Hello,

We are a small builder of packaging machines. We build to order for single customers, mostly blenders of cleaning liquids. We need an automatic filling station for 20 l jerrycans that fills by weight, about 40 a year.

The liquid is thin, water-based and near neutral, and it foams. It arrives at up to 3 bar through a DIN 32676 clamp joint, 50.5 mm across. A can is 245 mm along the line, 290 mm across and 385 mm high, and weighs up to 31 kg full. Its DIN 61 neck has a 48 mm bore, 53 mm in from the rear face. On other cans the neck sits up to 50 mm either way along the line, and the operator must reset for that without tools. Cans run 450 mm above the floor.

We want 100 cans an hour, each within 50 g. The take-away side backs up, so the station must move a full can out against three more. No drips on the cans. Spills of up to 40 l must stay in the machine and be easy to empty. The area is rinsed daily with a soft hose.

It has 2.6 m along the line, 1.4 m of depth with the operator's panel in its working place, and 3.1 m of headroom. Keep it under 500 kg. Supply is 230 V single phase, 600 W at most, and air at 6 bar. The panel must turn towards the operator and stay put.

If power or air fails, the liquid must stop and nothing may drop. The emergency stop must have two channels. The customer's line brings the guard, and its switch (M12, five poles) must stop the station too.

Parts and labour should stay under 30,000 euros. We have saws, lathes, machining centres, a press brake, TIG welding and an assembly bay. Foundries, moulders, laser cutters, extruders, tube benders, coaters and the usual trade catalogues are all within reach.

Regards

---

**What the cans and the line demand**

One hundred cans an hour leaves 36 s each. At the drives' speeds lift, cup, rake and fingers take about 7 s of that if the rake returns during filling, so one lance must fill 20 l in 29 s, or 0.7 l/s. Whether the foam allows it is to be tested. A second lance would need its own valve, lift and scale, and the price does not allow that.

The hardest push is four full cans. At a friction of 0.25 they need 124 kg × 9.81 × 0.25 = 304 N, and speeding up at 0.45 m/s² adds 56 N. The rake is sized for 360 N.

**Moving cans past a scale**

Powered rollers are the obvious conveyor. They would need a drive on the weighed section too, which adds dead weight and a cable across the scale. Three slotted decks with one rake behind them need two air cylinders, both off the scale, and leave it passive.

The rake moves 670 mm. One finger pushes the full can out while the other brings in the next. Both then fold into the rear cover for the return. A 40 mm rodless cylinder gives 1257 mm² × 0.6 MPa = 754 N against the 360 N needed.

The can touches a finger 222 mm from its pivot, so 360 N makes 80 N m. A 63 mm cylinder gives 1870 N on a 47 mm lever, or 88 N m. That margin is thin, so the cylinder has an end lock worth another 100 N m. The fingers are 18 mm stainless bar. At the hub, 360 N × 202 mm over 573 mm³ is 127 MPa; a 14 mm bar would reach 270 MPa, past the 205 MPa at which 304 yields. Fatigue is not in these sums: the bar is welded to the hub and bends once a can, so the weld's life has to be worked out before release.

**Weighing to 50 g**

The scale deck with its bearers, guides and plate weighs about 21 kg. With a 31 kg can that makes 52 kg, too much for a 50 kg cell, so a 100 kg single-point cell of class C6 carries it. One of its 6000 divisions is 17 g. Four screws set 0.5 mm below the weigh plate catch an overload. The lance, hood and hose hang from the portal, so their weight stays off the scale. The dipped tip still displaces a little liquid, which the cut-off setting must allow for.

**Filling below the foam**

The lance dives into the can and rises with the level. A valve at its top would leave the tube to drip: 537 mm² × 752 mm is 0.4 l. The valve therefore sits at the foot, worked by a long rod.

A PTFE cone shuts on the nozzle. Above it a tapered spool opens 26 mm² for fine flow at 4 mm of stroke and 251 mm² at 15 mm. A spring shuts the valve with 410 N, while 3 bar on the 24 mm bore pushes it open with 136 N. It therefore shuts without air. A 50 mm piston gives 1178 N against the spring's 690 N at full stroke.

The 32 mm lance has 8 mm all round in the neck, and its coned nose finds a neck up to 17 mm off. If it lands on the can, it slides up in its holders. It then presses only with its own weight, and a switch stops the lift.

**A lift that cannot fall**

The carriage, lance and hose weigh about 37 kg by estimate, or 363 N. A self-locking 4 mm screw would have to turn at 4500 rpm for 300 mm/s. A 20 x 10 ball screw needs 1800 rpm but runs back under load. The load puts 363 N × 10 mm / 2π = 0.58 N m on it. The motor's brake holds 1.5 N m, and a second brake of 2 N m on the screw itself still holds if the belt breaks.

The 400 W servo's 1.27 N m gives about 700 N at the nut. Two size 20 rails with four carriages guide the lift.

The lift can dive 440 mm. Opening the valve lowers the nose by another 15 mm, so in this can the dive must be set to 425 mm. The nose then stays 9 mm off the floor.

**Resetting for another neck**

This happens only at a change of can, so a motor is not worth its price. A handwheel turns a 4 mm lead screw with a counter and a clamp lever. The column slides from −65 to +385 mm on a hard-anodised double rail. Its dry polymer liners have no grease for the rinse to wash out. The hanging column pulls the upper round with about 1600 N, so four liners of 500 N each run there and two below. That is the pull at rest; what braking the lift adds must still be calculated.

**Portal, cabinet and panel**

A stainless tube frame carries the decks. Behind it a portal holds the cabinet, which keeps most of the electrics off the wet side. Only the left post rises to the cross beam. With about 70 kg of column, carriage and hose at the far end, 635 mm out, that load alone bends the post sideways by 436 N m, or 11 MPa in the 100 x 80 x 4 tube.

The panel hangs on a 60.3 mm tube arm with polymer-bushed swivels. A slit collar clamps the arm and a lever clamps the panel.

**Drips and spills**

A hood surrounds the tip, and a cup swings under it whenever the lance is up. An ejector sucks the cup empty. Below the decks a 1900 x 438 mm tray slides out on two runners and has a drain cock. In it, 40 l stands about 50 mm deep.

**Making forty a year**

No moulding or casting tool pays at this number. Sheet and flat plates are laser cut and bent, the frame is sawn tube, and round parts are turned. Stainless 304 serves the structure and 316 most of what the liquid touches.

The two exceptions are the column and the double rail, extruded in 6063. The column takes about 55 m a year. Its section brings the motor box and cable duct with it, and afterwards the rail seats, a pocket and a window are milled and the holes drilled. A welded column would need straightening and far more milling.

Lift rails, ball screw, the rake's cylinders, cell, indicator, drive and most controls come from catalogues.

**Cables, hose and air**

Leads rise in the left post and cross to the column in hanging loops long enough for the cross travel. A chain takes signals and air on to the carriage. Split entry frames pass the leads with their plugs on. The product hose loops behind the panel's arm.

**Assembly and service**

Weld the base and portal, then hang the cabinet. Fit the scale, decks, rake and tray, then the cross slide, the column and the leak-tested lance. Arm and panel come last. With the lift at its top and the holder caps, guide pin, hose and air tubes off, the lance leaves forwards. Changing the rod packing means unscrewing the lantern above it.

**Check against the brief**

- Can, deck height and joint: met, with the deck at 450 mm, the lance 53 mm in from the can's rear face and a 50.5 mm DIN 32676 ferrule on the supply pipe.
- Neck offset of 50 mm: met, 65 mm on the short side.
- Space: met, 2.34 m long with the folded finger, 1.26 m deep with the panel in its working place and 2.75 m high. With its arm swung fully forward the panel needs about 1.5 m of depth.
- Mass under 500 kg: met by estimate, 420 kg; to be weighed.
- 100 cans an hour and 50 g: to be tested on the customer's liquid.
- Push against three waiting cans: met at a friction of 0.25, with 754 N against 360 N at the rake and 88 N m against 80 N m at the finger, before its end lock.
- No drips on the cans: to be tested.
- 40 l spill: the tray holds it, but easy emptying is missed. Its cock ends 59 mm above the floor, so emptying needs a floor drain or a flat pan, and sliding the tray out needs about 2 m free at the take-away end. That is not easy, so an air-driven pump must empty it through an elbow under the cock; the pump's size, place and air feed have to be worked out. A sudden gush could still run over the deck's front edge; to be tested.
- 230 V and 600 W: met in steady running; a 400 W motor and 65 W of controls leave room for losses. Speeding up could take more, so the drive limits its driving torque to 1.27 N m, which is 239 W at 1800 rpm.
- 6 bar air and 3 bar liquid: met; the shut valve keeps 274 N in hand.
- Power or air failure: met for the liquid by the spring and for the lift by two brakes; to be proved at commissioning. Without air the light drip cup would swing back against the lance: 0.41 kg × 9.81 × 62 mm is 0.25 N m. A ball plunger in the actuator's lug therefore snaps into the cup's arm. Its 13 N at 40 mm hold about 0.5 N m, yet give way to the actuator's 1.25 N m. Whether it also bears the pull of the suction tube is to be tested.
- Two-channel stop and guard switch: provided; to be validated.
- Panel turns to the operator: met, 90° either way on its arm. Panel stays put: to be tested.
- Daily rinse: missed at the column, elsewhere to be tested. The lift's screw and rails are greased and only covered, so the hose must stay off the column. As the whole area is rinsed, a waterproof apron must hang over the column's front and sides meanwhile; its fit round pipes and leads must be tried on the machine, and a way to hang it from the floor, on a column that ends 2.75 m up, has to be worked out.
- 30,000 euros: not costed; parts and labour must be added up before release. The hand adjustment, the single lance and the rake serve it.

Two limits stay open. The folded infeed finger passes 257 mm beyond the cover, so the line's guard must enclose 300 mm there. The line must also feed one can at a time. The buyer has to be asked for both, and the answer isn't in yet.

The model that follows does not yet have the tray's pump or the column's apron. Release waits for both, and for the sums and answers still open above; the drive's limit is set at commissioning.

design.py (build123d, millimetres) builds the pieces and their assembly, and ends with product, the parts list, where each made piece names the folder of its shop programs. Its other words: bodies: what moves as one, the first standing still; joins: how the copies of a body hold; joints: a tree, each at 0 in the pose drawn; stops: copies that meet at the end of a range; loops: pins that close a linkage; couples: gears, screws, belts and cables; springs: their two ends; cables: drawn only; order: each copy with the way it comes from, and how far; show: about six seconds of the product at work; along: threaded on before the wire is fixed; carries: the load of its use; yearly: how many are made in a year; spec: the ratings, loads, sizes and flows of such a product; drives: what moves each axis; tools: tool points with their payload; unit: two parts of one bought reducer or screw. Part 1 of 7:

FILE: design.py
"""Automatic weigh filler for jerrycans: one lance on a lift and a cross slide, over a rake conveyor with a scale."""
import math
from functools import cache

from build123d import *

# The lance stands at x = y = 0; the cans travel toward +x.
# Turned pieces are lists of steps from the bottom up: (diameter, length), or (diameter, length, pitch) for a thread.
# (TAPER, length) is a cone between its two neighbours.
TAPER = None

# Metric screws
PITCH = {3: 0.5, 4: 0.7, 5: 0.8, 6: 1, 8: 1.25, 10: 1.5, 12: 1.75, 16: 2}
CLEAR = {3: 3.4, 4: 4.5, 5: 5.5, 6: 6.6, 8: 9, 10: 11}
HEAD_D = {3: 5.5, 4: 7, 5: 8.5, 6: 10, 8: 13, 10: 16}
SINK_D = {5: 10, 6: 11, 8: 15}
SINK = {5: 5.5, 6: 6.5, 8: 8.5}
LEAD_IN = 0.5
GLAND_M, FINE = 16, 1.5
AIR_PORT = 5

# Jerrycans
CAN_W, CAN_L, CAN_H, CAN_R, CAN_WALL = 245, 290, 385, 50, 2
CAN_Y, CAN_PITCH = -92, 660
NECK_D, NECK_BORE = 60, 48  # DIN 61 neck

# Base frame
FRAME_TUBE, LEG_TUBE = (40, 60, 2), (40, 40, 2)
FRAME_X, FRAME_L, FRAME_TOP = 150, 1730, 424
FRAME_UNDER = FRAME_TOP - FRAME_TUBE[1]
FRONT_Y, REAR_Y = -392, 360
MEMBER_Y, MEMBER_L = (FRONT_Y + REAR_Y) / 2, REAR_Y - FRONT_Y - FRAME_TUBE[0]
MEMBER_XS = (-695, -495, -170, 170, 495, 995)
LOWER_RAIL_Z, STUB_XS = 295, (-695, -495, 170, 995)
LEG_XS, TIE_Z = (-495, 995), 107
FOOT_Z, FOOT_T, FOOT_M = 50, 16, 16
LEG_Z = FOOT_Z + FOOT_T
TRAY_X, TRAY_Y, TRAY_L, TRAY_W, TRAY_H, TRAY_T = 150, -149, 1900, 438, 210, 2
TRAY_RUNNER, TRAY_PLAY, TRAY_STOP = (30, 3), 1, (20, 10)
TRAY_Z = TIE_Z + LEG_TUBE[1] / 2 + TRAY_RUNNER[1]
TRAY_LIP, TRAY_LIP_Z, TRAY_LIP_FALL = 85, 190, 10  # the ends' lips catch the outer drain slots and serve as handles
COCK_AT, COCK_THREAD, COCK_SOCKET = (910, -150), (21, 1.8), (27, 17)  # G1/2
DRIP_STRIP, DRIP_STRIP_L = (60, 16, 1.5), 1030  # two lengths lead the front row of slots over the frame rail into the tray

# Portal and cross beam
POST_TUBE, POST_XS, POST_Y, PORTAL_TOP = (100, 80, 4), (-250, 550), 420, 1300
PORTAL_X, PORTAL_GAP = sum(POST_XS) / 2, POST_XS[1] - POST_XS[0] - POST_TUBE[0]
SILL_Z = 280
# Split entry frames on post and column let the leads pass with their plugs on.
ENTRY, ENTRY_Z, ENTRY_BOLTS, ENTRY_PITCH, ENTRY_WAY_D, ENTRY_WAY_Z = (58, 126, 17), 1480, (16, 55), 20, 40, 22
LOOP_RISE, LOOP_Y, LOOP_LOW = 200, 330, 1240  # the loops are 800 to 960 long, and have to span 580
CLIP_Y, CLIP_ZS, CLIP_H, COLUMN_CLIP_AT, WEEP_HOLE = -20, (600, 1000, 1400), 9, (85, 1350), (6, 12)
WIRE_WAY_D, WIRE_WAY_Z, WELD_BOSS = 45, 1100, (20, 16)
BEAM_TUBE, BEAM_X, BEAM_Z, BEAM_L, CAP_T = (80, 200, 6), 7.5, 1652, 1005, 3
BEAM_FACE, BEAM_UNDER, BEAM_TOP = POST_Y - BEAM_TUBE[0] / 2, BEAM_Z - BEAM_TUBE[1] / 2, BEAM_Z + BEAM_TUBE[1] / 2
CORBEL_TUBE, CORBEL_L = (50, 50, 2), 230
HOSE_REST_D, HOSE_REST_L, HOSE_REST_Z = 20, 465, 1487

# Decks, guides and scale
DECK_Z, DECK_T, DECK_FRONT, DECK_REAR, DECK_APRON, DECK_KERB = 450, 3, -420, 80, 70, 20
SHORT_DECK, LONG_DECK = 590, 890
DECKS = ((-595, SHORT_DECK), (0, SHORT_DECK), (745, LONG_DECK))
DECK_LUG = (65, 28)
DRAIN_SLOT, DRAIN_Y, DRAIN_ROWS, DRAIN_ROW_PITCH, DRAIN_PITCH, DRAIN_END = (84, 14), -392, 10, 48, 106, 60
APRON_SLOT, APRON_PITCH, APRON_SLOT_DROP = (20, 6), 43, 27
GUIDE_INSET, GUIDE_SLOT, GUIDE_SLOT_Y = 125, (440, 12), -180
BEARER, BEARER_Y, BEARER_INSETS = (30, 475, 15), -167.5, (15, 195)
BEARER_Z = DECK_Z - DECK_T - BEARER[2]
DECK_BOLT_YS, PAD_D = (-285, 50), 30
GUIDE_Y, GUIDE_Z, GUIDE_H, GUIDE_T, GUIDE_SHORTER = CAN_Y - CAN_L / 2 - 3, 513, 55, 3, 10  # set 3 clear of the can, like the rear guide
GUIDE_POST_Y, GUIDE_POST, GUIDE_ARM, GUIDE_ROD = GUIDE_Y - 48, [(30, 6), (20, 46)], (20, 55, 25), (20, 2)
GUIDE_NUT = (30, 85, 10)
REAR_GUIDE, REAR_GUIDE_Y, REAR_POST = (20, 15), 66, (12, 68)
SHIELD, SHIELD_X, SHIELD_Z, SHIELD_CORNER = (200, 125, 3), -82, 565, 22
CELL, CELL_HOLE_X, CELL_HOLE_YS, CELL_SPACER, CELL_GLAND = (38, 150, 40), 11, (48, 67), (38, 35, 8), 12
CELL_BED, WEIGH_PLATE, WEIGH_PLATE_Y = (380, 240, 10), (240, 370, 12), -117.5
OVERLOAD_X, OVERLOAD_Y, OVERLOAD_GAP = 70, 100, 0.5

# Size 20 profile rails, on the lift and the rake
RAIL_L, RAIL_W, RAIL_H, RAIL_PITCH, RAIL_HOLES, RAIL_SEAT = 1260, 20, 17.5, 60, 21, 9
RUNNER, RUNNER_HOLES = (77.5, 44, 30), (18, 16)

# Rake and its cover
COVER_XS, COVER_FRONT, COVER_REAR, COVER_TOP, COVER_T, COVER_LIP, COVER_DROP = (-888, 600, 1188), 85, 372, 650, 2, 30, 216
COVER_SEAM, COVER_SCREW_YS, THROTTLE_XS, THROTTLE_Y, THROTTLE_M = 1, (170, 290), (-535, 765), 125, 12
COVER_BRACKET_XS, COVER_BRACKET_T, COVER_BRACKET_YS, COVER_BRACKET_ARM = (-725, -110, 955, 570, 630), 12, (98, 304, 360), 50
EYE_WINDOW, EYE_WINDOW_X = (56, 24), 982
EYE_W, EYE_NOTCH = 11, (22, 34)
COVER_FOOT_YS, EYE_Y, EYE_ZS = (312, 332), 112, (606, 631)
BED, BED_Y, BED_BOLT_XS, BED_BOLT_YS = (2070, 276, 8), 228, (-695, -170, 495, 995), (110, 318)
BED_WAY_XS = (-640, 385)
BED_TOP = FRAME_TOP + BED[2]
RAKE_X, RAKE_RAIL_Y, RAKE_RUNNER_X, RAKE_PLATE = -472, 190, 240, (900, 120, 12)
RAKE_PLATE_X, FINGER_GAP = 100, 10  # the finger waits clear of the can on the scale
RAKE_STROKE = CAN_PITCH + FINGER_GAP
RAKE_MID, RAKE_Y, RAKE_Z = RAKE_X + RAKE_STROKE / 2, 168, BED_TOP + RUNNER[2]
RAKE_TOP = RAKE_Z + RAKE_PLATE[2]
# The end cushion brakes the rake from 250 mm/s over 27, at 1.2 m/s2: a can slides on only at a friction under 0.12.
RODLESS, RODLESS_BORE, RODLESS_Y, RODLESS_HOLES, RODLESS_SLIDE = (920, 57, 57), 40, 270, (448, 18), (150, 40, 14)
DRIVER, DRIVER_Y, DRIVER_X, DRIVER_BLOCK = (80, 80, 8), 215, 25, (80, 20, 30)
FINGER_D, FINGER_REACH, FINGER_Y, FINGER_Z, FINGER_CHAMFER = 18, 345, 130, 560, 1.5
FINGER_XS = (RAKE_X - CAN_PITCH / 2, RAKE_X + CAN_PITCH / 2)
FINGER_PIVOT, FINGER_PIVOT_BORE = [(12, 22, 1.75), (9.4, 3), (32, 3), (19.95, 103.5)], [(0, 109.5), (6.8, 6), (8, 16, 1.25)]
FINGER_HUB, HUB_BORE, HUB_Z, FINGER_SEAT = [(32, 15), (40, 85)], 23, RAKE_TOP + 4.5, 15
LEVER_EYE, LEVER_ANGLE, LEVER_T, TIE_BAR, LEVER_PIN_D = 56, 125, 15, (22, 8), 12
FOLD_BORE, FOLD_STROKE, FOLD_BODY, FOLD_X, FOLD_Y, FOLD_HOLES = 63, 80, (130, 77, 77), 10, 177, (57, 26)
LEVER_R = FOLD_STROKE / (math.sin(math.radians(LEVER_ANGLE)) - math.cos(math.radians(LEVER_ANGLE)))  # a quarter turn; air holds 88 N m, 400 N at the can, and the end lock 100 N m more
YOKE, YOKE_NOSE = (48, 50, 20), 15
THROTTLE_BODY = (40, 20, 24)
FOLD_THROTTLE, FOLD_PORT_X, CUP_THROTTLE, VANE_PORT_AT = (10, 6, 14, 20), 44, (AIR_PORT, 4, 9, 14), (6, 11)  # thread and its length, body across and high

# Cabinet
CABINET_W, CABINET_D, CABINET_H, CABINET_T = 900, 255, 1000, 2
CABINET_Y, CABINET_Z = POST_Y + POST_TUBE[1] / 2, PORTAL_TOP - CABINET_H / 2
CABINET_RETURN, CABINET_BOLT_Z, DOOR_LIP, DOOR_SWING = 35, 410, 11, 213
DOOR, GASKET, GASKET_W, HINGE_Z, HINGE_OUT, LOCK_X, LOCK_M = (866, 976, 13.5), (858, 962, 16), 14, 350, 13, 392, 22
STIFFENER_TUBE, STIFFENER_L, STIFFENER_X = (25, 25, 2), 800, 335
PANEL, PANEL_STUDS = (700, 860, 5), (330, 410)
DIN_L, DIN_X, DIN_ZS, DUCT, DUCT_ZS = 500, 70, (250, 0, -230), (620, 60, 40), (370, 125, -125, -335)
DIN_SCREW_X, DUCT_SCREW_X = 240, 280
DEVICE_SIZES = {"Circuit breaker": (36, 85, 75, 18), "Contactor": (45, 78, 90, 11), "Power supply": (40, 125, 120, 10), "Safety relay": (45, 100, 120),
                "Controller": (130, 100, 80, 8), "Weighing module": (70, 100, 80, 8), "Terminal row": (200, 60, 50, 8), "Valve terminal": (130, 100, 75, 16)}
SERVO_DRIVE, SERVO_DRIVE_AT, SERVO_DRIVE_HOLE = (55, 150, 160), (-260, 250), 88
DRIVE_PLUG_ZS = (-60, 0, 60, 30, -30)  # motor, signals, mains, safe torque off, 24 V and brakes
BOARD, BOARD_AT, BOARD_HOLES, BOARD_STANDOFF = (100, 70, 1.6), (-260, 0), (45, 30), 10
BOARD_HOLE_D, BOARD_PLUG_Y, BOARD_PLUGS = 3.2, 29, {"supply": -35, "inputs": -15, "head valves": 8, "valve terminal": 27}
FLOOR_GLAND_XS, FLOOR_GLAND_Y, GUARD_SOCKET_X, SILENCER_X = (*range(-320, 160, 40), -400), 140, 160, 200
EJECTOR, EJECTOR_AT, EJECTOR_PORT, ISOLATOR = (100, 30), (110, -330), 15, (50, 56, 66)
CATCH_POT, CATCH_POT_BORE = [(94, 170), (70, 12, 3)], [(0, 3), (88, 164), (62, 15)]
SWITCH_AT, AIR_UNIT_AT, AIR_UNIT_HOLE, AIR_GLAND_AT = (140, 150), (140, -100), 20, (140, 20)  # y and z on the left wall

# Cross slide
CROSS_RANGE, SCREW_Y, SCREW_D, SCREW_LEAD, JOURNAL_D = (-65, 385), 345, 20, 4, 14
END_PLATE, END_BOLT_Z = (30, 60, 160), 66
CROSS_RAIL_L, CROSS_RAIL_BASE, ROUND_D, ROUND_Z, ROUND_NECK = BEAM_L - 2 * END_PLATE[0], (8, 116), 20, 50, 10
CROSS_RAIL_PITCH, CROSS_RAIL_HOLES, CROSS_RAIL_HOLE_Z = 175, 6, 26
STAND_OFF = BEAM_FACE - SCREW_Y
SLIDE_PLATE, SLIDE_BACK, SLIDE_BOLTS, DOWEL_D, COLUMN_BOLTS = (190, 15, 190), -25, (84, 82), 8, (20, 65)
HOUSING, HOUSING_X, HOUSING_BOLT_Z, LINER_D, LINER_GAP = (45, 37, 44), 72.5, 16, 24, 14
HOUSING_INNER_X = 25  # the column pulls the upper rail's bearings off with 1600 N in all, so there are four of 500 N each
HOUSINGS = [(x, 0, z) for x in (-HOUSING_X, HOUSING_X) for z in (-ROUND_Z, ROUND_Z)] + [(x, 0, ROUND_Z) for x in (-HOUSING_INNER_X, HOUSING_INNER_X)]
NUT_BLOCK, CROSS_NUT_D, CROSS_NUT_BOLT_Z, NUT_BLOCK_BOLTS = (40, 44, 54), 28, 21, (-8, 20)
STOP_COLLAR, CLAMP_BLOCK, CLAMP_BOLT_Z = (34, 14), (24, 40, 96), 39
COUNTER_L, COUNTER_PIN = 30.8, (6, 22)
HANDWHEEL_D, HANDWHEEL_X, HANDWHEEL_HUB, GRIP_R, GRIP_L = 150, 565, (32, 30), 52, 72

# Lift column; y counts from the ball screw
COLUMN_Y, COLUMN_Z, COLUMN_L = 182, 1310, 1373
COLUMN_TOP = COLUMN_Z + COLUMN_L
COLUMN_W, BOX_W, COLUMN_BACK, SIDE_GROOVE, SIDE_GROOVE_Y = 120, 80, 108, (5, 2.5), 97.5
SEAT_Y, FLANGE_Y, CHANNEL_Y, CAVITY, MOTOR_Y, LIFT_RAIL_X, LIFT_RAIL_Z = 6, 20, 28, 64, 65, 50, 2050
RAIL_SHOULDER, TAIL_POCKET, TAIL_POCKET_R = 3, (52.05, 62, 2), 7  # rail seats, shoulders and the tail block's pocket are milled in one set-up
FLOOR_Y = CHANNEL_Y - TAIL_POCKET[2]
LIFT_DOWEL, HEAD_DOWELS, NUT_DOWEL_Z = (5, 16), ((-37.5, 13), (37.5, 13)), 19
PLUG_WINDOW, PLUG_WINDOW_Z, PLUG_COVER, PLUG_COVER_BOLTS = (120, 48), 2525, (74, 150, 2), (24, 66)  # a hand reaches the motor's sockets
LIFT_RANGE, BALL_LEAD = (-440, 160), 10
HEAD_W, HEAD_H, HEAD_FRONT, HEAD_SPLIT, LID_T, FOOT_H = 132, 64, -72, 23, 2, 35
FRONT_PORTS, REAR_PORTS = ((-48, 13), (48, 13)), ((-35, 30.5), (35, 30.5), (-33, 102), (33, 102))  # screws into the column's ends
BALL_BEARING, BEARING_Z, BELT_ROOM, RETAINER, RETAINER_HOLES = (15, 32, 9), 4, 62, (56, 42, 3), (22, 14)
MOTOR_FACE_Z, MOTOR_WEB, MOTOR_PILOT, MOTOR_BOLT, PULLEY_Z, PULLEY_D = 28, 6, 50, 35 * math.cos(math.radians(45)), 33, 37.05  # 60 frame servo
BEARING_SHOULDER, LID, LID_BOLTS = 28, (76, -62, 107), (16, (-52, 101))
TAKE_UP, JACK_AT, JACK_THREAD, JACK_WAY_D = 1, (37, 44), 15, 8  # two screws push the motor head back to tension the belt
PORT_CLEAR, HEAD_REAR = 5 + 2 * TAKE_UP, HEAD_SPLIT - TAKE_UP
KEY_L, SCREW_KEY, MOTOR_KEY, PULLEY_KEY_Z = 16, (12, 4, 2.5), (14, 5, 3), 14  # DIN 6885: shaft, key's width, its depth in the shaft
BRAKE, BRAKE_FLANGE, BRAKE_BOLT, BRAKE_HUB, BRAKE_KEY_Z = (42, 24), (44, 4), 18, [(20, 22.2), (42, 5), (24, 9)], 16
TAIL_BLOCK, TAIL_Z, TAIL_BOLTS = (52, 50, 46), 1887, (14, -26)
LIMIT_X, LIMIT_ZS, SWITCH_NOSE = 22, (1915, 2555), 2  # the nut housing reaches them at the ends of the range
COLUMN_GLAND_YS, OUTLET_GLAND_Z, COLUMN_EARTH_Z = (50, 80), 1985, 1605
COLUMN_COVER, COLUMN_COVER_Y, COLUMN_COVER_T = (116, 12), -50, 1.5
COVER_BLOCK, COVER_BLOCK_XS = (100, 10, 25), (18, 38)
BUFFER_X, BUFFER_Y = 20, -30
FOOT_FACE_X = 10
NAME_PLATE_W, NAME_PLATE_BOLT = 140, 50

# Carriage
CARRIAGE, CARRIAGE_Z = (146, 8, 705), 1810
CARRIAGE_Y = COLUMN_Y + HEAD_FRONT
CARRIAGE_FACE = CARRIAGE_Y - CARRIAGE[1]
TABLE, TABLE_ZS, TABLE_Y, RUNNER_Z = (146, 12, 160), (1890, 2435), SEAT_Y - RUNNER[2], 40
CHEEK, CHEEK_X, CHEEK_BOLT_ZS = (12, 36, 160), 67, (-60, 72)
NUT_HOUSING, NUT_HOUSING_Z, NUT_HOUSING_BOLTS, BALL_NUT_D, BALL_NUT_BOLT = (62, 49, 40), -80, (24, 30), 36, 23.5 * math.cos(math.radians(45))
HOLDER_W, HOLDER_H, HOLDER_ZS, HOLDER_CAP, HOLDER_BORE, HOLDER_BOLT_X, HOLDER_WINDOW = 124, 25, (1977, 2056), 42, 65, 48, (66, 44)
# The lance slides in two bushes and rests on its collar. If it lands on a can, it presses with its weight alone and the collar leaves a switch;
# from 300 mm/s the lift then stops within 10.
BREAKAWAY, LANCE_COLLAR, TOUCH_SWITCH_AT, TOUCH_GAP = 15, (90, 20), (40, 45), 1
LANCE_BUSH_FLANGE, LANCE_BUSH_BORE = (70, 3), 60.2
LANCE_BUSH = [LANCE_BUSH_FLANGE, (HOLDER_BORE, HOLDER_H + 0.2), LANCE_BUSH_FLANGE]
VALVE_BLOCK, VALVE_BLOCK_AT, VALVE_BLOCK_HOLE = (46, 36, 120), (46, 2160), 52
SHELF_Z, SHELF_T, SHELF_TIP, SHELF_W, SHELF_BOLT_XS = 2412, 12, -172, 50, (-45, -10)

# Cable chain
LINK_PITCH, LINK_W, LINK_H, LINK_BEND, LINK_PLAY, LEG_LINKS = 55, 46, 34, 30, 1, 6
BEND_NODES = 180 // LINK_BEND
LINKS = 2 * LEG_LINKS + BEND_NODES - 1
BRACKET_T, CHAIN_X, CHAIN_Z, CHAIN_BOLTS = 5, 122, 1859, (10, 30)
CHAIN_FRONT_Y = CARRIAGE_FACE - BRACKET_T - LINK_H / 2
CHAIN_REAR_Y = CHAIN_FRONT_Y + LINK_PITCH / math.tan(math.radians(LINK_BEND / 2))
WING_X, WING_L, WING_H, WING_TAB, WING_NECK, WING_BOLTS, WING_BOLT_ZS = 153, 140, 100, (45, 95, 225), 88, (30, 52), (30, 76)
CHAIN_BRACKET_ZS, ANCHOR_BOLT_YS = (18, 48), (-25, -45)
REGULATOR_Y, REGULATOR_ZS, REGULATOR_M = 70, (115, 200), 20

# Lance and its valve
# The valve shuts on a PTFE cone that the nose clamps to the spool. Above it the spool tapers in the nozzle:
# 26 mm2 at fine flow against 251 mm2 open; the setting nut gives 17 to 39 mm2 (1 to 8 of stroke).
TIP_Z, LANCE_TUBE, VALVE_STROKE, FINE_STROKE = 901, (32, 2), 15, 4
PISTON_GAP = 3  # takes up the lengths of tube and rod, so that only the seat stops the shut valve
FINE_TRAVEL = PISTON_GAP + FINE_STROKE
NOSE, NOSE_FLATS = [(14, 0), (TAPER, 8), (30, 3), (11.9, 3.5), (6, 3), (8, 9.5, 1.25)], (27, 0, 12)  # its cone finds a neck that stands up to 17 off
SPOOL_SEAL, SPOOL_SEAL_BORE = [(30, 1.5), (TAPER, 2.5), (25, 0)], 12  # the nose squeezes it by 0.5 before its shoulder seats
SPOOL, SPOOL_FLATS = [(23.6, 1), (TAPER, 9), (22.8, 0), (TAPER, 3), (16, 35)], (14, 38, 48)
SPOOL_BORE = [(8, 14, 1.25), (6.8, 5), (0, 7), (8.5, 6), (10, 16, 1.5)]
NOZZLE, NOZZLE_BORE, NOZZLE_Z = [(32, 18), (27.8, 4)], [(27, 0), (TAPER, 1.5), (24, 20.5)], 915
SPIDER_D, SPIDER_T, SPIDER_HUB, SPIDER_LOBE, ROD_NUT_H = 27.4, 20, 17, 5, 8.4
VALVE_ROD_D, VALVE_ROD_Z, VALVE_ROD_L, VALVE_ROD_THREAD = 10, 949, 983, 47
TOMMY_D, TOMMY_Z = 4, 924  # a bar through the lantern's slot holds the rod against the spanner
VALVE_BODY, VALVE_BODY_BORE, VALVE_BODY_Z = [(50, 140)], [(32.2, 10), (28, 112), (36.6, 3), (36, 15, 1.5)], 1675
PACKING_BOX = [(27.9, 3), (24.7, 2.7), (27.9, 9.3), (36, 12, 1.5), (33.6, 3), (50, 10), (39.6, 3), (42, 12, 1.5)]
PACKING_BOX_BORE, PACKING_BOX_Z, PACKING_H, PACKING_BOX_FLATS = [(10.2, 18), (20, 17), (24.6, 3), (24, 17, 1.5)], 1785, 14, (46, 30, 40)
GLAND_NUT, GLAND_NUT_BORE, GLAND_NUT_Z = [(19.9, 8), (24, 12, 1.5), (21.6, 3), (28, 8)], 10.5, 1817  # tightened onto its shoulder
LANTERN, LANTERN_BORE, LANTERN_Z = [(56, 145)], [(42, 17, 1.5), (42.6, 3), (40, 105), (42.6, 3), (42, 17, 1.5)], 1825
LANTERN_TURN, LANTERN_EYE, LANTERN_SLOT, SPOUT_ANGLE, SPOUT_Z = 25, (30, 105), (14, 44, 52), 35, 26
SPOUT, SPOUT_START, SPOUT_LEGS, SPOUT_DIP, SPOUT_BEND = (8, 1), 21, (22, 55), 40, 16
COUPLING, COUPLING_BORE, COUPLING_Z = [(24, 35)], [(10, 35, 1.5)], 1915
CYLINDER_BASE, CYLINDER_BASE_BORE, CYLINDER_BASE_Z = [(42, 12, 1.5), (39.6, 3), (60, 6), (51.6, 3), (54, 12, 1.5)], 14, 1955
BARREL, BARREL_BORE, BARREL_Z = [(60, 290)], [(54, 17, 1.5), (54.6, 3), (50, 250), (54.6, 3), (54, 17, 1.5)], 1976
COARSE_PORT, VENT_PORT, BARREL_TURN = (0, 221), (195, 140), 20  # angle, height
PORT_FLAT, CYLINDER_BASE_FLATS, CYLINDER_CAP_FLATS = (58.6, 214, 228), (55, 15, 21), (55, 34, 44)  # across, from, to
PISTON_ROD, PISTON_ROD_Z, PISTON_ROD_FLATS = [(10, 13, 1.5), (7.7, 3), (12, 200), (7.7, 3), (10, 25, 1.5)], 1934, (10, 20, 32)
PISTON_GROOVE = (44.6, 4)  # the running rings are greased and squeezed by 10%
PISTON, PISTON_BORE, PISTON_Z, PISTON_FLATS = [(30, 20), (49.8, 8), PISTON_GROOVE, (49.8, 8), (24, 8)], [(10, 30, 1.5), (8.5, 6), (0, 12)], 2150, (19, 41, 48)
FINE_PISTON = [(20, 11), (49.8, 10), PISTON_GROOVE, (49.8, 10), (15.9, 25), (12.7, 2.7), (15.9, 15.3), (7.7, 3), (10, 29, 1.5)]
SETTING_NUT = (15, 10, 21.8, 2)  # across flats, high, flange across and thick
CYLINDER_CAP, CYLINDER_CAP_BORE, CYLINDER_CAP_Z = [(49.9, 2.5), (45, 4), (49.9, 8.5), (54, 12, 1.5), (51.6, 3), (60, 14)], 16, 2236
FINE_PORT_X, STOP_TUBE = 18, (25, 2)
# 410 N shut, 690 N open; 3 bar on the spool is 140 N. The piston is four turns on its rod before it meets the spring, and its thread draws the spring down.
SPRING_D, SPRING_WIRE, SPRING_COILS, SPRING_FREE, SPRING_Z, SPRING_L = 44, 6, 13, 201, 1991, 179

# Product pipes
PIPE_BEND, INLET_ANGLE, INLET_Z, INLET_SEAT, INLET_BORE, RISER_R, RISER_TOP, RISER_END_Y = 48, 147, 1755, 18, 25, 110, 2378, 230
RISER_X, RISER_Y = RISER_R * math.cos(math.radians(INLET_ANGLE)), RISER_R * math.sin(math.radians(INLET_ANGLE))
PARKING_LUG, PARKING_LUG_ZS = (85, 28, 20), (2250, 2310)
HANGER, HANGER_Y, GUIDE_PIN, GUIDE_PIN_X = (38, 16), 135, (10, 30), -28  # the pin keeps the lance from turning
FERRULE, HOSE_TAIL, JOINT_GASKET_T, CLAMP_EAR = [(32, 18.5), (50.5, 3)], [(50.5, 3), (32, 17), (62, 50)], 1.5, 38  # DIN 32676 clamp
SUPPLY_X, SUPPLY_Y, SUPPLY_Z, SUPPLY_RUN, SUPPLY_TURN, SUPPLY_END = -620, 510, 1798, 290, 150, 50
SADDLE_XS, SADDLE_T, SADDLE_DROP = (-475, -385), 8, 130
HOSE_D = 58

# Splash hood and drip cup
HOOD_BRACKET_T, HOOD_RING, HOOD_NECK = 10, (108, 54), 50
HOOD_FORK = 38  # with the lift at its top the lance is clear of the hood, and leaves forward through this gap
HOOD_BRACKET_Z = COLUMN_Z - FOOT_H - HOOD_BRACKET_T
ROD_D, ROD_R, ROD_ANGLES, ROD_TOP, ROD_BOSS, PROBE_Z = 12, 40, (-25, -168), 1520, (24, 30), 1065
HOOD_TUBE, HOOD_Z, HOOD_H, HOOD_TOP_T, HOOD_TOP_BORE = (54, 2), 900, 115, 8, 35
GUIDE_RING, GUIDE_RING_BORE, GUIDE_RING_BOLT = [(58, 10)], 33, 22.5
CUP_PIVOT_X, CUP_PIVOT_Z, CUP_SWING, CUP, CUP_WALL, CUP_DROP = 15, 975, 60, (66, 62, 28), 2, 81
CUP_ARM_T, CUP_ARM_W, VANE_SHAFT_D = 8, 24, 8
CATCH_R, CATCH, DIMPLE = 40, [(3, 0.3), (6, 14, 1)], (2.5, 3)  # holds the cup aside without air; drawn with its ball pressed in
LUG, LUG_Y, VANE_BODY, VANE_BOLT_X = (44, 5, 58), 47, (40, 40), 14

# Terminal and its arm
ARM_X, ARM_Y, ARM_Z, ARM_REACH, ARM_ANGLE, ARM_TUBE, ARM_BEND = -240, 320, 2062, 835, 227, (60.3, 3), 90
ARM_RANGE, TERMINAL_RANGE = (-50, 30), (-90, 90)  # the arm stays 25 clear of the diving lance at every setting of the cross slide
ARM_BRACKET_L, ARM_ROOT_Z = 210, BEAM_TOP + POST_TUBE[1]
SWIVEL, SWIVEL_BORE, SWIVEL_BOLTS, SWIVEL_STOP_R, SWIVEL_LEVER_AT = [(66, 50), (120, 30)], 55, (30, 40), 40, (155, 12)
SPIGOT, SPIGOT_BORE, SPIGOT_NECK, STOP_M = [(49.9, 4), (47, 2.2), (49.9, 84), (86, 8), (54, 12)], 36, 63, 10
# A slit collar on the root housing grips the spigot: 2000 N from its lever hold 100 N m, 120 N at the terminal.
ARM_CLAMP, ARM_CLAMP_T, ARM_CLAMP_EARS, ARM_CLAMP_SLIT, ARM_CLAMP_LUG, ARM_LEVER_Y = (70, 50.2), 15, (40, 62), 12, 28, -50
ROOT_SPIGOT = [*SPIGOT[:2], (SPIGOT[2][0], SPIGOT[2][1] + ARM_CLAMP_T), *SPIGOT[3:]]
SPIGOT_Z, ARM_SEAT, BACKING = -58.2, 40, (82, 110, 10)
TERMINAL, TERMINAL_TOP, TERMINAL_TURN, TERMINAL_T, TERMINAL_R = (500, 150, 460), 1900, 41, 2, 14
TERMINAL_RETURN, TERMINAL_WINDOW, BACK_T = 24, (430, 390), 1.5
HATCH, HATCH_FRAME, HATCH_GASKET, HATCH_RIM = (460, 420), (18, 5), (10, 7), 30
HANDLE_D, HANDLE_L, HANDLE_X, HANDLE_DROP, HANDLE_STRIP = 20, 330, 140, 75, (80, 4)
FASCIA, INDICATOR, INDICATOR_Z, INDICATOR_CUT, INDICATOR_BOLTS, KEYPAD = (470, 3, 424), (295, 6, 240), -190, (268, 207), (141, 100), (246, 2, 196)
DISPLAY, DISPLAY_AT, KEY, KEY_XS, KEY_ZS = (140, 52), (-18, 52), (19, 17), (-88, -48, -24, 0, 24, 52, 88), (-12, -34, -56, -78)
BUTTON_M, BUTTON_Z, STOP_X, BUTTON_XS = 22, -366, -152, tuple(range(-50, 171, 44))

RIGHT, LEFT, BACK, FRONT, UP, DOWN = (1, 0, 0), (-1, 0, 0), (0, 1, 0), (0, -1, 0), (0, 0, 1), (0, 0, -1)
ORIGIN = [(0, 0, 0)]
STANDING, HANGING = (Align.CENTER, Align.CENTER, Align.MIN), (Align.CENTER, Align.CENTER, Align.MAX)
CUT = Mode.SUBTRACT


# ---------------------------------------------------------------- patterns, sketches and hole features

def both(half, middle=0):
    return (middle - half, middle + half)


def row(count, pitch, middle=0):
    return tuple(middle + (k - (count - 1) / 2) * pitch for k in range(count))


def grid(xs, ys, zs):
    """Every point with one of these x, y and z; each is a number or several."""
    xs, ys, zs = (v if isinstance(v, (tuple, list)) else (v,) for v in (xs, ys, zs))
    return [(x, y, z) for x in xs for y in ys for z in zs]


def polar(radius, angle, z=0):
    return (radius * math.cos(math.radians(angle)), radius * math.sin(math.radians(angle)), z)


def level(spots, z):
    return [(x, y, z) for x, y in spots]


def facing(spots, way=UP, on=Location()):
    """A place at each spot whose z axis points that way."""
    return [on * Location(Plane(spot, x_dir=RIGHT if way[0] == 0 else Vector(UP).cross(Vector(way)), z_dir=way)) for spot in spots]


def spots_on(place, spots):
    return [tuple(round(v, 6) for v in (place * Pos(*spot)).position) for spot in spots]


def height(steps, count=None):
    return sum(step[1] for step in steps[:count])


def pad(xs, ys, zs, mode=Mode.ADD):
    """A rectangular pad or pocket between two x, two y and two z."""
    with Locations((sum(xs) / 2, sum(ys) / 2, sum(zs) / 2)):
        Box(*(abs(b - a) for a, b in (xs, ys, zs)), mode=mode)


def boss(spots, way, d, length):
    with Locations(*facing(spots, way)):
        Cylinder(d / 2, length, align=STANDING)


def drill(spots, way, d, depth):
    """Holes into a face that looks that way."""
    with Locations(*facing(spots, way)):
        Cylinder(d / 2, depth, align=HANGING, mode=CUT)


def tap(spots, way, m, depth):
    """Blind tapped holes; the core runs three pitches deeper."""
    drill(spots, way, m, depth)
    drill(spots, way, round(m - PITCH[m], 1), depth + 3 * PITCH[m])


def counterbore(spots, way, m, depth):
    drill(spots, way, CLEAR[m], depth)
    drill(spots, way, SINK_D[m], SINK[m])


def seat(spots, way, d, depth):
    """A bored seat with its lead-in."""
    drill(spots, way, d, depth)
    with Locations(*facing(spots, way)):
        Cone(d / 2, d / 2 + LEAD_IN, LEAD_IN, align=HANGING, mode=CUT)


def flats(across, low, high, sides=(-1, 1)):
    """Spanner flats on a turned piece, between two heights; they face along x."""
    for side in sides:
        pad((side * across / 2, side * across), both(across), (low, high), CUT)


def rectangle(w, h, r=0, at=(0, 0), plane=Plane.XY):
    with BuildSketch(plane) as outline:
        with Locations(at):
            RectangleRounded(w, h, r) if r else Rectangle(w, h)
    return outline.sketch


def polygon(corners, r=0, plane=Plane.XY):
    turn = sum(a[0] * b[1] - a[1] * b[0] for a, b in zip(corners, corners[1:] + corners[:1]))
    with BuildSketch(plane) as outline:
        Polygon(*(corners if turn > 0 else corners[::-1]), align=None)
        if r:
            fillet(outline.vertices(), r)
    return outline.sketch


def ring(d, bore=0, plane=Plane.XY):
    with BuildSketch(plane) as outline:
        Circle(d / 2)
        if bore:
            Circle(bore / 2, mode=CUT)
    return outline.sketch


def hexagon(across_flats, plane=Plane.XY):
    with BuildSketch(plane) as outline:
        RegularPolygon(across_flats / 2, 6, major_radius=False)
    return outline.sketch


def slots(spots, length, width, turn=0, plane=Plane.XY):
    with BuildSketch(plane) as outline:
        with Locations(*spots):
            SlotOverall(length, width, rotation=turn)
    return outline.sketch


def round_tube(d, wall, plane=Plane.XY):
    return ring(d, d - 2 * wall, plane)


def box_tube(w, h, wall, plane=Plane.XY):
    with BuildSketch(plane) as outline:
        RectangleRounded(w, h, 2 * wall)
        RectangleRounded(w - 2 * wall, h - 2 * wall, wall, mode=CUT)
    return outline.sketch


def folded(corners, t, plane, radii=None):
    """Section of a bent sheet. The metal lies left of the corners; the inside radius is t unless given."""
    points = [Vector(c) for c in corners]
    ways = [(b - a).normalized() for a, b in zip(points, points[1:])]
    lefts = [Vector(), *(Vector(-w.Y, w.X) * t for w in ways), Vector()]
    others = [p + (a + b) / (1 + a.dot(b) / t ** 2) for p, a, b in zip(points, lefts, lefts[1:])]
    with BuildSketch(plane) as section:
        Polygon(*[(p.X, p.Y) for p in points + others[::-1]], align=None)
        for k, r in enumerate(radii or [t] * (len(points) - 2), 1):
            outer, inner = (points[k], others[k]) if ways[k - 1].cross(ways[k]).Z > 0 else (others[k], points[k])
            for corner, radius in ((inner, r), (outer, r + t)):
                fillet(section.vertices().sort_by_distance(corner)[0], radius)
    return section.sketch


def stepped(steps, side, lead):
    """One side of a turned section as (radius, z), with a lead-in on every proud corner. side: 1 outside, -1 inside."""
    points, z = [], 0
    for k, (d, length, *thread) in enumerate(steps):
        for other, at, way in () if d is TAPER else ((k - 1, z, 1), (k + 1, z + length, -1)):
            drop = d if not 0 <= other < len(steps) else 0 if steps[other][0] is TAPER else side * (d - steps[other][0]) / 2
            c = min(0.7 * thread[0], drop) if thread and side > 0 and lead else lead
            points += [(d / 2 - side * c, at), (d / 2, at + way * c)][::way] if d and length and drop >= c > 0 else [(d / 2, at)]
        z += length
    return [p for p, q in zip(points, points[1:] + [(-1, -1)]) if math.dist(p, q) > 1e-6]


def half_section(outside, bore=0, lead=LEAD_IN, z=0):
    """Half the section of a turned piece that starts at z. bore: steps, or the diameter of a plain hole."""
    inside = bore if isinstance(bore, list) else [(bore, height(outside))]
    return polygon([(r, z + h) for r, h in stepped(outside, 1, lead) + stepped(inside, -1, lead)[::-1]], plane=Plane.XZ)


# ---------------------------------------------------------------- shapes that several pieces share

def cut_length(section, length):
    """Stock section, cut square, about its middle."""
    with BuildPart() as piece:
        extrude(section, amount=length / 2, both=True)
    return piece.part


def upright(section, length):
    """A section or outline that stands on z = 0."""
    with BuildPart() as piece:
        extrude(section, amount=length)
    return piece.part


def turned(outside, bore=0, lead=LEAD_IN, z=0):
    with BuildPart() as piece:
        revolve(half_section(outside, bore, lead, z), Axis.Z)
    return piece.part


def turned_with_flats(outside, bore, spanner):
    with BuildPart() as piece:
        revolve(half_section(outside, bore), Axis.Z)
        flats(*spanner)
    return piece.part


def bent_tube(corners, radius, d, wall):
    with BuildPart() as tube:
        with BuildLine() as path:
            FilletPolyline(*corners, radius=radius)
        sweep(round_tube(d, wall, Plane(corners[0], z_dir=Vector(corners[1]) - Vector(corners[0]))), path.wire())
    return tube.part


# ---------------------------------------------------------------- base frame, portal and tray

def make_frame_rail():
    return cut_length(box_tube(*FRAME_TUBE, Plane.YZ), FRAME_L)


def make_cross_member():
    w, h, wall = FRAME_TUBE
    ys = [y - MEMBER_Y for y in DECK_BOLT_YS + BED_BOLT_YS]
    with BuildPart() as member:
        extrude(box_tube(*FRAME_TUBE, Plane.XZ), amount=MEMBER_L / 2, both=True)
        drill(grid(0, ys, h / 2), UP, CLEAR[8], wall)
        drill(grid(0, ys, -h / 2), DOWN, SINK_D[8], wall)  # the screws' heads pass through
    return member.part


def make_lower_rail():
    return cut_length(box_tube(*LEG_TUBE, Plane.YZ), FRAME_L)


def make_stub():
    return upright(box_tube(*LEG_TUBE), FRAME_UNDER - LOWER_RAIL_Z - LEG_TUBE[1] / 2)


def make_front_leg():
    return upright(box_tube(*LEG_TUBE), LOWER_RAIL_Z - LEG_TUBE[1] / 2 - LEG_Z)


def make_rear_leg():
    return upright(box_tube(*LEG_TUBE), FRAME_UNDER - LEG_Z)


def make_leg_tie():
    return cut_length(box_tube(*LEG_TUBE, Plane.XZ), MEMBER_L)


def foot_plate(w, h, wall):
    with BuildPart() as plate:
        extrude(rectangle(w, h, 2 * wall), amount=FOOT_T)
        drill(ORIGIN, DOWN, FOOT_M, FOOT_T)
    return plate.part


def make_leg_plate():
    return foot_plate(*LEG_TUBE)


def make_post_plate():
    return foot_plate(*POST_TUBE)


POST_ENTRY = facing(grid(POST_TUBE[0] / 2, 0, ENTRY_Z - LEG_Z), RIGHT)[0]
ENTRY_WAYS, ENTRY_SCREWS = grid(0, both(ENTRY_WAY_Z), 0), grid(both(ENTRY_BOLTS[0]), both(ENTRY_BOLTS[1]), 0)
ENTRY_TIERS = [z for way in both(ENTRY_WAY_Z) for z in both(ENTRY_PITCH / 2, way)]
POST_BOLTS = grid(0, POST_TUBE[1] / 2, both(CABINET_BOLT_Z, CABINET_Z - LEG_Z))
POST_CLIPS = grid(-POST_TUBE[0] / 2, CLIP_Y, [z - LEG_Z for z in CLIP_ZS])


def make_left_post():
    w, d, wall = POST_TUBE
    with BuildPart() as post:
        extrude(box_tube(*POST_TUBE), amount=BEAM_UNDER - LEG_Z)
        drill(spots_on(POST_ENTRY, ENTRY_WAYS), RIGHT, ENTRY_WAY_D, wall)
        drill(spots_on(POST_ENTRY, ENTRY_SCREWS), RIGHT, 5, wall)
        drill(POST_CLIPS, LEFT, 5, wall)
        drill(grid(0, d / 2, WEEP_HOLE[1]), BACK, WEEP_HOLE[0], wall)
        drill(POST_BOLTS, BACK, WELD_BOSS[0] + 0.2, wall)
        drill(grid(0, d / 2, WIRE_WAY_Z - LEG_Z), BACK, WIRE_WAY_D, wall)
    return post.part


def make_right_post():
    w, d, wall = POST_TUBE
    with BuildPart() as post:
        extrude(box_tube(*POST_TUBE), amount=PORTAL_TOP - LEG_Z + w)
        split(bisect_by=Plane((0, 0, PORTAL_TOP - LEG_Z - w / 2), z_dir=(1, 0, -1)))
        drill(POST_BOLTS, BACK, WELD_BOSS[0] + 0.2, wall)
    return post.part


def make_portal_rail():
    w, d, wall = POST_TUBE
    with BuildPart() as rail:
        extrude(box_tube(d, w, wall, Plane.YZ), amount=PORTAL_GAP + 2 * w)
        split(bisect_by=Plane((PORTAL_GAP + w / 2, 0, 0), z_dir=(-1, 0, 1)))
    return rail.part


def make_portal_sill():
    w, d, wall = POST_TUBE
    return cut_length(box_tube(d, w, wall, Plane.YZ), PORTAL_GAP)


END_PLATE_X = (BEAM_L - END_PLATE[0]) / 2
BEAM_RAIL_BOLTS = grid(row(CROSS_RAIL_HOLES, CROSS_RAIL_PITCH), -BEAM_TUBE[0] / 2, both(CROSS_RAIL_HOLE_Z))
BEAM_END_BOLTS = grid(both(END_PLATE_X), -BEAM_TUBE[0] / 2, both(END_BOLT_Z))


def make_cross_beam():
    d, h, wall = BEAM_TUBE
    with BuildPart() as beam:
        extrude(box_tube(*BEAM_TUBE, Plane.YZ), amount=BEAM_L / 2, both=True)
        drill(BEAM_RAIL_BOLTS, FRONT, 6, wall)
        drill(BEAM_END_BOLTS, FRONT, WELD_BOSS[0] + 0.2, wall)
        drill(grid(POST_XS[0] - BEAM_X, 0, h / 2), UP, WIRE_WAY_D, h)
    return beam.part


def make_beam_cap():
    return cut_length(rectangle(*BEAM_TUBE[:2], 2 * BEAM_TUBE[2], plane=Plane.YZ), CAP_T)


def make_corbel():
    return cut_length(box_tube(*CORBEL_TUBE, Plane.YZ), CORBEL_L)


def make_hose_rest():
    return upright(ring(HOSE_REST_D), HOSE_REST_L)


ARM_BRACKET_Y = CABINET_Y - ARM_BRACKET_L / 2
ARM_BRACKET_BOLTS = grid(both(SWIVEL_BOLTS[0]), both(SWIVEL_BOLTS[1], ARM_Y - ARM_BRACKET_Y), POST_TUBE[1] / 2)


def make_arm_bracket():
    w, h, wall = POST_TUBE
    with BuildPart() as bracket:
        extrude(box_tube(*POST_TUBE, Plane.XZ), amount=ARM_BRACKET_L / 2, both=True)
        drill(grid(0, ARM_Y - ARM_BRACKET_Y, h / 2), UP, SWIVEL[0][0] + 1, wall)
        drill(ARM_BRACKET_BOLTS, UP, CLEAR[8], wall)
        drill(grid(POST_XS[0] - ARM_X, POST_Y - ARM_BRACKET_Y, -h / 2), DOWN, WIRE_WAY_D, wall)
    return bracket.part


def make_bracket_cap():
    return cut_length(rectangle(*POST_TUBE[:2], 2 * POST_TUBE[2], plane=Plane.XZ), CAP_T)


def make_spill_tray():
    y = TRAY_W / 2
    with BuildPart() as tray:
        extrude(folded([(-y, TRAY_H), (-y, 0), (y, 0), (y, TRAY_H)], TRAY_T, Plane.YZ), amount=TRAY_L / 2, both=True)
        drill(grid(*COCK_AT, 0), DOWN, 18, TRAY_T)
    return tray.part


def make_tray_end():
    out, up, _ = polar(TRAY_LIP, TRAY_LIP_FALL)
    with BuildPart() as end:
        extrude(folded([(out, TRAY_LIP_Z + up), (0, TRAY_LIP_Z), (0, 0)], TRAY_T, Plane.XZ), amount=TRAY_W / 2, both=True)
        fillet(end.edges().filter_by(Axis.X).group_by(Axis.Z)[0], 2 * TRAY_T)
    return end.part


def make_tray_runner():
    w, t = TRAY_RUNNER
    return cut_length(polygon([(0, 0), (w, 0), (w, t), (t, t), (t, w), (0, w)], plane=Plane.YZ), TRAY_L + 2 * (TRAY_T + TRAY_PLAY + TRAY_STOP[0]))


def make_tray_stop():
    return upright(rectangle(TRAY_STOP[0], TRAY_W), TRAY_STOP[1])


def make_drip_strip():
    w, h, t = DRIP_STRIP
    return cut_length(folded([(0, h), (0, 0), (w, 0)], t, Plane.YZ), DRIP_STRIP_L)


# ---------------------------------------------------------------- decks, guides and scale

def deck(length, lug=False):
    """Slotted deck, top at z = 0, with its apron down in front and its kerb up behind."""
    guide_x = length / 2 - GUIDE_INSET
    columns = int(2 * guide_x // DRAIN_PITCH)
    drains = [(x, DRAIN_Y + k * DRAIN_ROW_PITCH) for k in range(DRAIN_ROWS) for x in both(length / 2 - DRAIN_END) + row(columns - k % 2, DRAIN_PITCH)]
    drop = DECK_APRON + DECK_LUG[1] * lug
    with BuildPart() as pan:
        corners = [(DECK_REAR - DECK_T, DECK_KERB), (DECK_REAR - DECK_T, 0), (DECK_FRONT, 0), (DECK_FRONT, -drop)]
        extrude(folded(corners, DECK_T, Plane.YZ, [DECK_T + 1] * 2), amount=length / 2, both=True)
        if lug:
            extrude(rectangle(length, 2 * DECK_LUG[1], 10, (DECK_LUG[0], -drop), Plane.XZ), amount=-DECK_FRONT, mode=CUT)
        extrude(slots(drains, *DRAIN_SLOT), amount=-DECK_T, mode=CUT)
        extrude(slots(grid(both(guide_x), GUIDE_SLOT_Y, 0), *GUIDE_SLOT, 90), amount=-DECK_T, mode=CUT)
        extrude(slots(grid(row(length // APRON_PITCH, APRON_PITCH), -APRON_SLOT_DROP, 0), *APRON_SLOT, 90, Plane.XZ), amount=-DECK_FRONT, mode=CUT)
    return pan.part


def make_infeed_deck():
    return deck(SHORT_DECK, lug=True)


def make_scale_deck():
    return deck(SHORT_DECK)


def make_outfeed_deck():
    return deck(LONG_DECK)


BEARER_BOLTS = grid(0, [y - BEARER_Y for y in DECK_BOLT_YS], 0)


def make_bearer():
    with BuildPart() as bearer:
        Box(*BEARER, align=STANDING)
        drill(BEARER_BOLTS, DOWN, 8, BEARER[2])
    return bearer.part


def make_deck_pad():
    return upright(ring(PAD_D, CLEAR[8]), BEARER_Z - FRAME_TOP)


def make_front_guide():
    return upright(rectangle(SHORT_DECK - GUIDE_SHORTER, GUIDE_H, 4, plane=Plane.XZ), GUIDE_T)


def make_long_front_guide():
    return upright(rectangle(LONG_DECK - GUIDE_SHORTER, GUIDE_H, 4, plane=Plane.XZ), GUIDE_T)


def make_guide_arm():
    w, length, h = GUIDE_ARM
    nose = GUIDE_Y - GUIDE_T - GUIDE_POST_Y
    with BuildPart() as arm:
        pad(both(w / 2), (nose - length, nose), (0, h))
        drill(ORIGIN, DOWN, CLEAR[8], h)
    return arm.part


def make_guide_rod():
    return cut_length(round_tube(*GUIDE_ROD, Plane.YZ), SHORT_DECK - 2 * GUIDE_INSET - GUIDE_ARM[0])


def make_long_guide_rod():
    return cut_length(round_tube(*GUIDE_ROD, Plane.YZ), LONG_DECK - 2 * GUIDE_INSET - GUIDE_ARM[0])


def make_guide_post():
    return turned(GUIDE_POST, CLEAR[8])


def make_guide_nut():
    """Its tail catches on a bearer, so the guide is set from above with one key."""
    with BuildPart() as nut:
        extrude(rectangle(*GUIDE_NUT[:2], 3, (0, (GUIDE_NUT[1] - GUIDE_NUT[0]) / 2)), amount=-GUIDE_NUT[2])
        drill(ORIGIN, UP, 8, GUIDE_NUT[2])
    return nut.part


def make_rear_guide():
    return upright(rectangle(SHORT_DECK - GUIDE_SHORTER, REAR_GUIDE[0]), REAR_GUIDE[1])


def make_long_rear_guide():
    return upright(rectangle(LONG_DECK - GUIDE_SHORTER, REAR_GUIDE[0]), REAR_GUIDE[1])


def make_rear_guide_post():
    return upright(ring(REAR_POST[0]), REAR_POST[1])


def make_reflector_shield():
    w, h, t = SHIELD
    with BuildPart() as shield:
        with BuildSketch(Plane.XZ) as outline:
            Rectangle(w, h)
            chamfer(outline.vertices().group_by(Axis.Y)[-1], SHIELD_CORNER)
            fillet(outline.vertices(), 5)
        extrude(amount=t)
    return shield.part


CELL_FIXED_END = grid(both(CELL_HOLE_X), CELL_HOLE_YS, 0)
CELL_LIVE_END = [(x, -y, z) for x, y, z in CELL_FIXED_END]
OVERLOAD_STOPS = grid(both(OVERLOAD_X), both(OVERLOAD_Y), 0)


def make_cell_bed():
    with BuildPart() as bed:
        extrude(rectangle(*CELL_BED[:2], 5), amount=-CELL_BED[2])
        drill(CELL_FIXED_END, UP, CLEAR[8], CELL_BED[2])
        drill(OVERLOAD_STOPS, UP, 8, CELL_BED[2])
    return bed.part


def make_cell_spacer():
    with BuildPart() as spacer:
        extrude(rectangle(*CELL_SPACER[:2], 2, (0, sum(CELL_HOLE_YS) / 2)), amount=CELL_SPACER[2])
        drill(CELL_FIXED_END, DOWN, CLEAR[8], CELL_SPACER[2])
    return spacer.part


def make_weigh_plate():
    with BuildPart() as plate:
        extrude(rectangle(*WEIGH_PLATE[:2], 10, (0, WEIGH_PLATE_Y - CAN_Y)), amount=WEIGH_PLATE[2])
        drill(CELL_LIVE_END + grid(both(SHORT_DECK / 2 - BEARER_INSETS[1]), [y - CAN_Y for y in DECK_BOLT_YS], 0), DOWN, CLEAR[8], WEIGH_PLATE[2])
    return plate.part


# ---------------------------------------------------------------- rake and its cover

BED_RAIL_BOLTS = grid(row(RAIL_HOLES, RAIL_PITCH, RAKE_MID - FRAME_X), RAKE_RAIL_Y - BED_Y, 0)
BED_CYLINDER_BOLTS = grid(both(RODLESS_HOLES[0], RAKE_MID - FRAME_X), both(RODLESS_HOLES[1], RODLESS_Y - BED_Y), 0)
BED_BOLTS = grid([x - FRAME_X for x in BED_BOLT_XS], [y - BED_Y for y in BED_BOLT_YS], 0)
BED_BRACKET_BOLTS = grid([x - FRAME_X for x in COVER_BRACKET_XS], [y - BED_Y for y in COVER_FOOT_YS], -BED[2])

def make_drive_bed():
    t = BED[2]
    with BuildPart() as bed:
        extrude(rectangle(*BED[:2], 5), amount=-t)
        drill(BED_RAIL_BOLTS, UP, 5, t)
        drill(BED_CYLINDER_BOLTS, UP, 6, t)
        drill(BED_BOLTS, UP, 8, t)
        drill(BED_BRACKET_BOLTS, DOWN, CLEAR[6], t)
        drill(grid([x - FRAME_X for x in BED_WAY_XS], RODLESS_Y - BED_Y, 0), UP, WIRE_WAY_D, t)
    return bed.part


def runner_bolts(x, y, z):
    return grid(both(RUNNER_HOLES[0], x), both(RUNNER_HOLES[1], y), z)


RAKE_RUNNER_BOLTS = [spot for x in both(RAKE_RUNNER_X) for spot in runner_bolts(x, RAKE_RAIL_Y - RAKE_Y, 0)]
RAKE_PIVOTS = grid(both(CAN_PITCH / 2), FINGER_Y - RAKE_Y, 0)
RAKE_FOLD_BOLTS = grid(both(FOLD_HOLES[0], FOLD_X - RAKE_X), both(FOLD_HOLES[1], FOLD_Y - RAKE_Y), 0)
RAKE_DRIVER_BOLTS = grid(both(DRIVER_X), DRIVER_Y - RAKE_Y, 0)


def make_rake_plate():
    t = RAKE_PLATE[2]
    with BuildPart() as plate:
        extrude(rectangle(*RAKE_PLATE[:2], 8, (RAKE_PLATE_X, 0)), amount=-t)
        drill(RAKE_RUNNER_BOLTS, UP, CLEAR[5], t)
        drill(RAKE_PIVOTS, UP, FINGER_PIVOT[0][0], t)
        drill(RAKE_FOLD_BOLTS + RAKE_DRIVER_BOLTS, UP, 6, t)
    return plate.part


def make_driver_block():
    with BuildPart() as block:
        Box(*DRIVER_BLOCK, align=STANDING)
        drill(grid(both(DRIVER_X), 0, 0), DOWN, CLEAR[6], DRIVER_BLOCK[2])
    return block.part


def make_driver_plate():
    span = RODLESS_Y - DRIVER_Y
    with BuildPart() as plate:
        extrude(rectangle(*DRIVER[:2], 5, (0, span / 2)), amount=DRIVER[2])
        drill(grid(both(DRIVER_X), (0, span), 0), DOWN, CLEAR[6], DRIVER[2])
    return plate.part


def make_finger_pivot():
    return turned(FINGER_PIVOT, FINGER_PIVOT_BORE)


def make_finger_hub():
    with BuildPart() as hub:
        revolve(half_section(FINGER_HUB, HUB_BORE), Axis.Z)
        drill(grid(0, -FINGER_HUB[1][0] / 2, FINGER_Z - HUB_Z), FRONT, FINGER_D + 0.2, FINGER_HUB[1][0] / 2 - FINGER_SEAT)
    return hub.part


def make_finger():
    return turned([(FINGER_D, FINGER_REACH - FINGER_SEAT)], lead=FINGER_CHAMFER)


def make_finger_lever():
    with BuildPart() as lever:
        extrude(ring(LEVER_EYE), amount=LEVER_T)
        extrude(slots([(LEVER_R / 2, 0)], LEVER_R + TIE_BAR[0], TIE_BAR[0]), amount=LEVER_T)
        drill(ORIGIN, DOWN, FINGER_HUB[0][0] + 0.4, LEVER_T)
        drill(grid(LEVER_R, 0, 0), DOWN, 10, LEVER_T)
    return lever.part


def make_tie_bar():
    w, t = TIE_BAR
    with BuildPart() as bar:
        extrude(slots(ORIGIN, CAN_PITCH + w, w), amount=t)
        drill(grid(both(CAN_PITCH / 2), 0, 0), DOWN, LEVER_PIN_D + 0.2, t)
    return bar.part


YOKE_ROD = [(YOKE_NOSE - YOKE[0], 0, 0)]
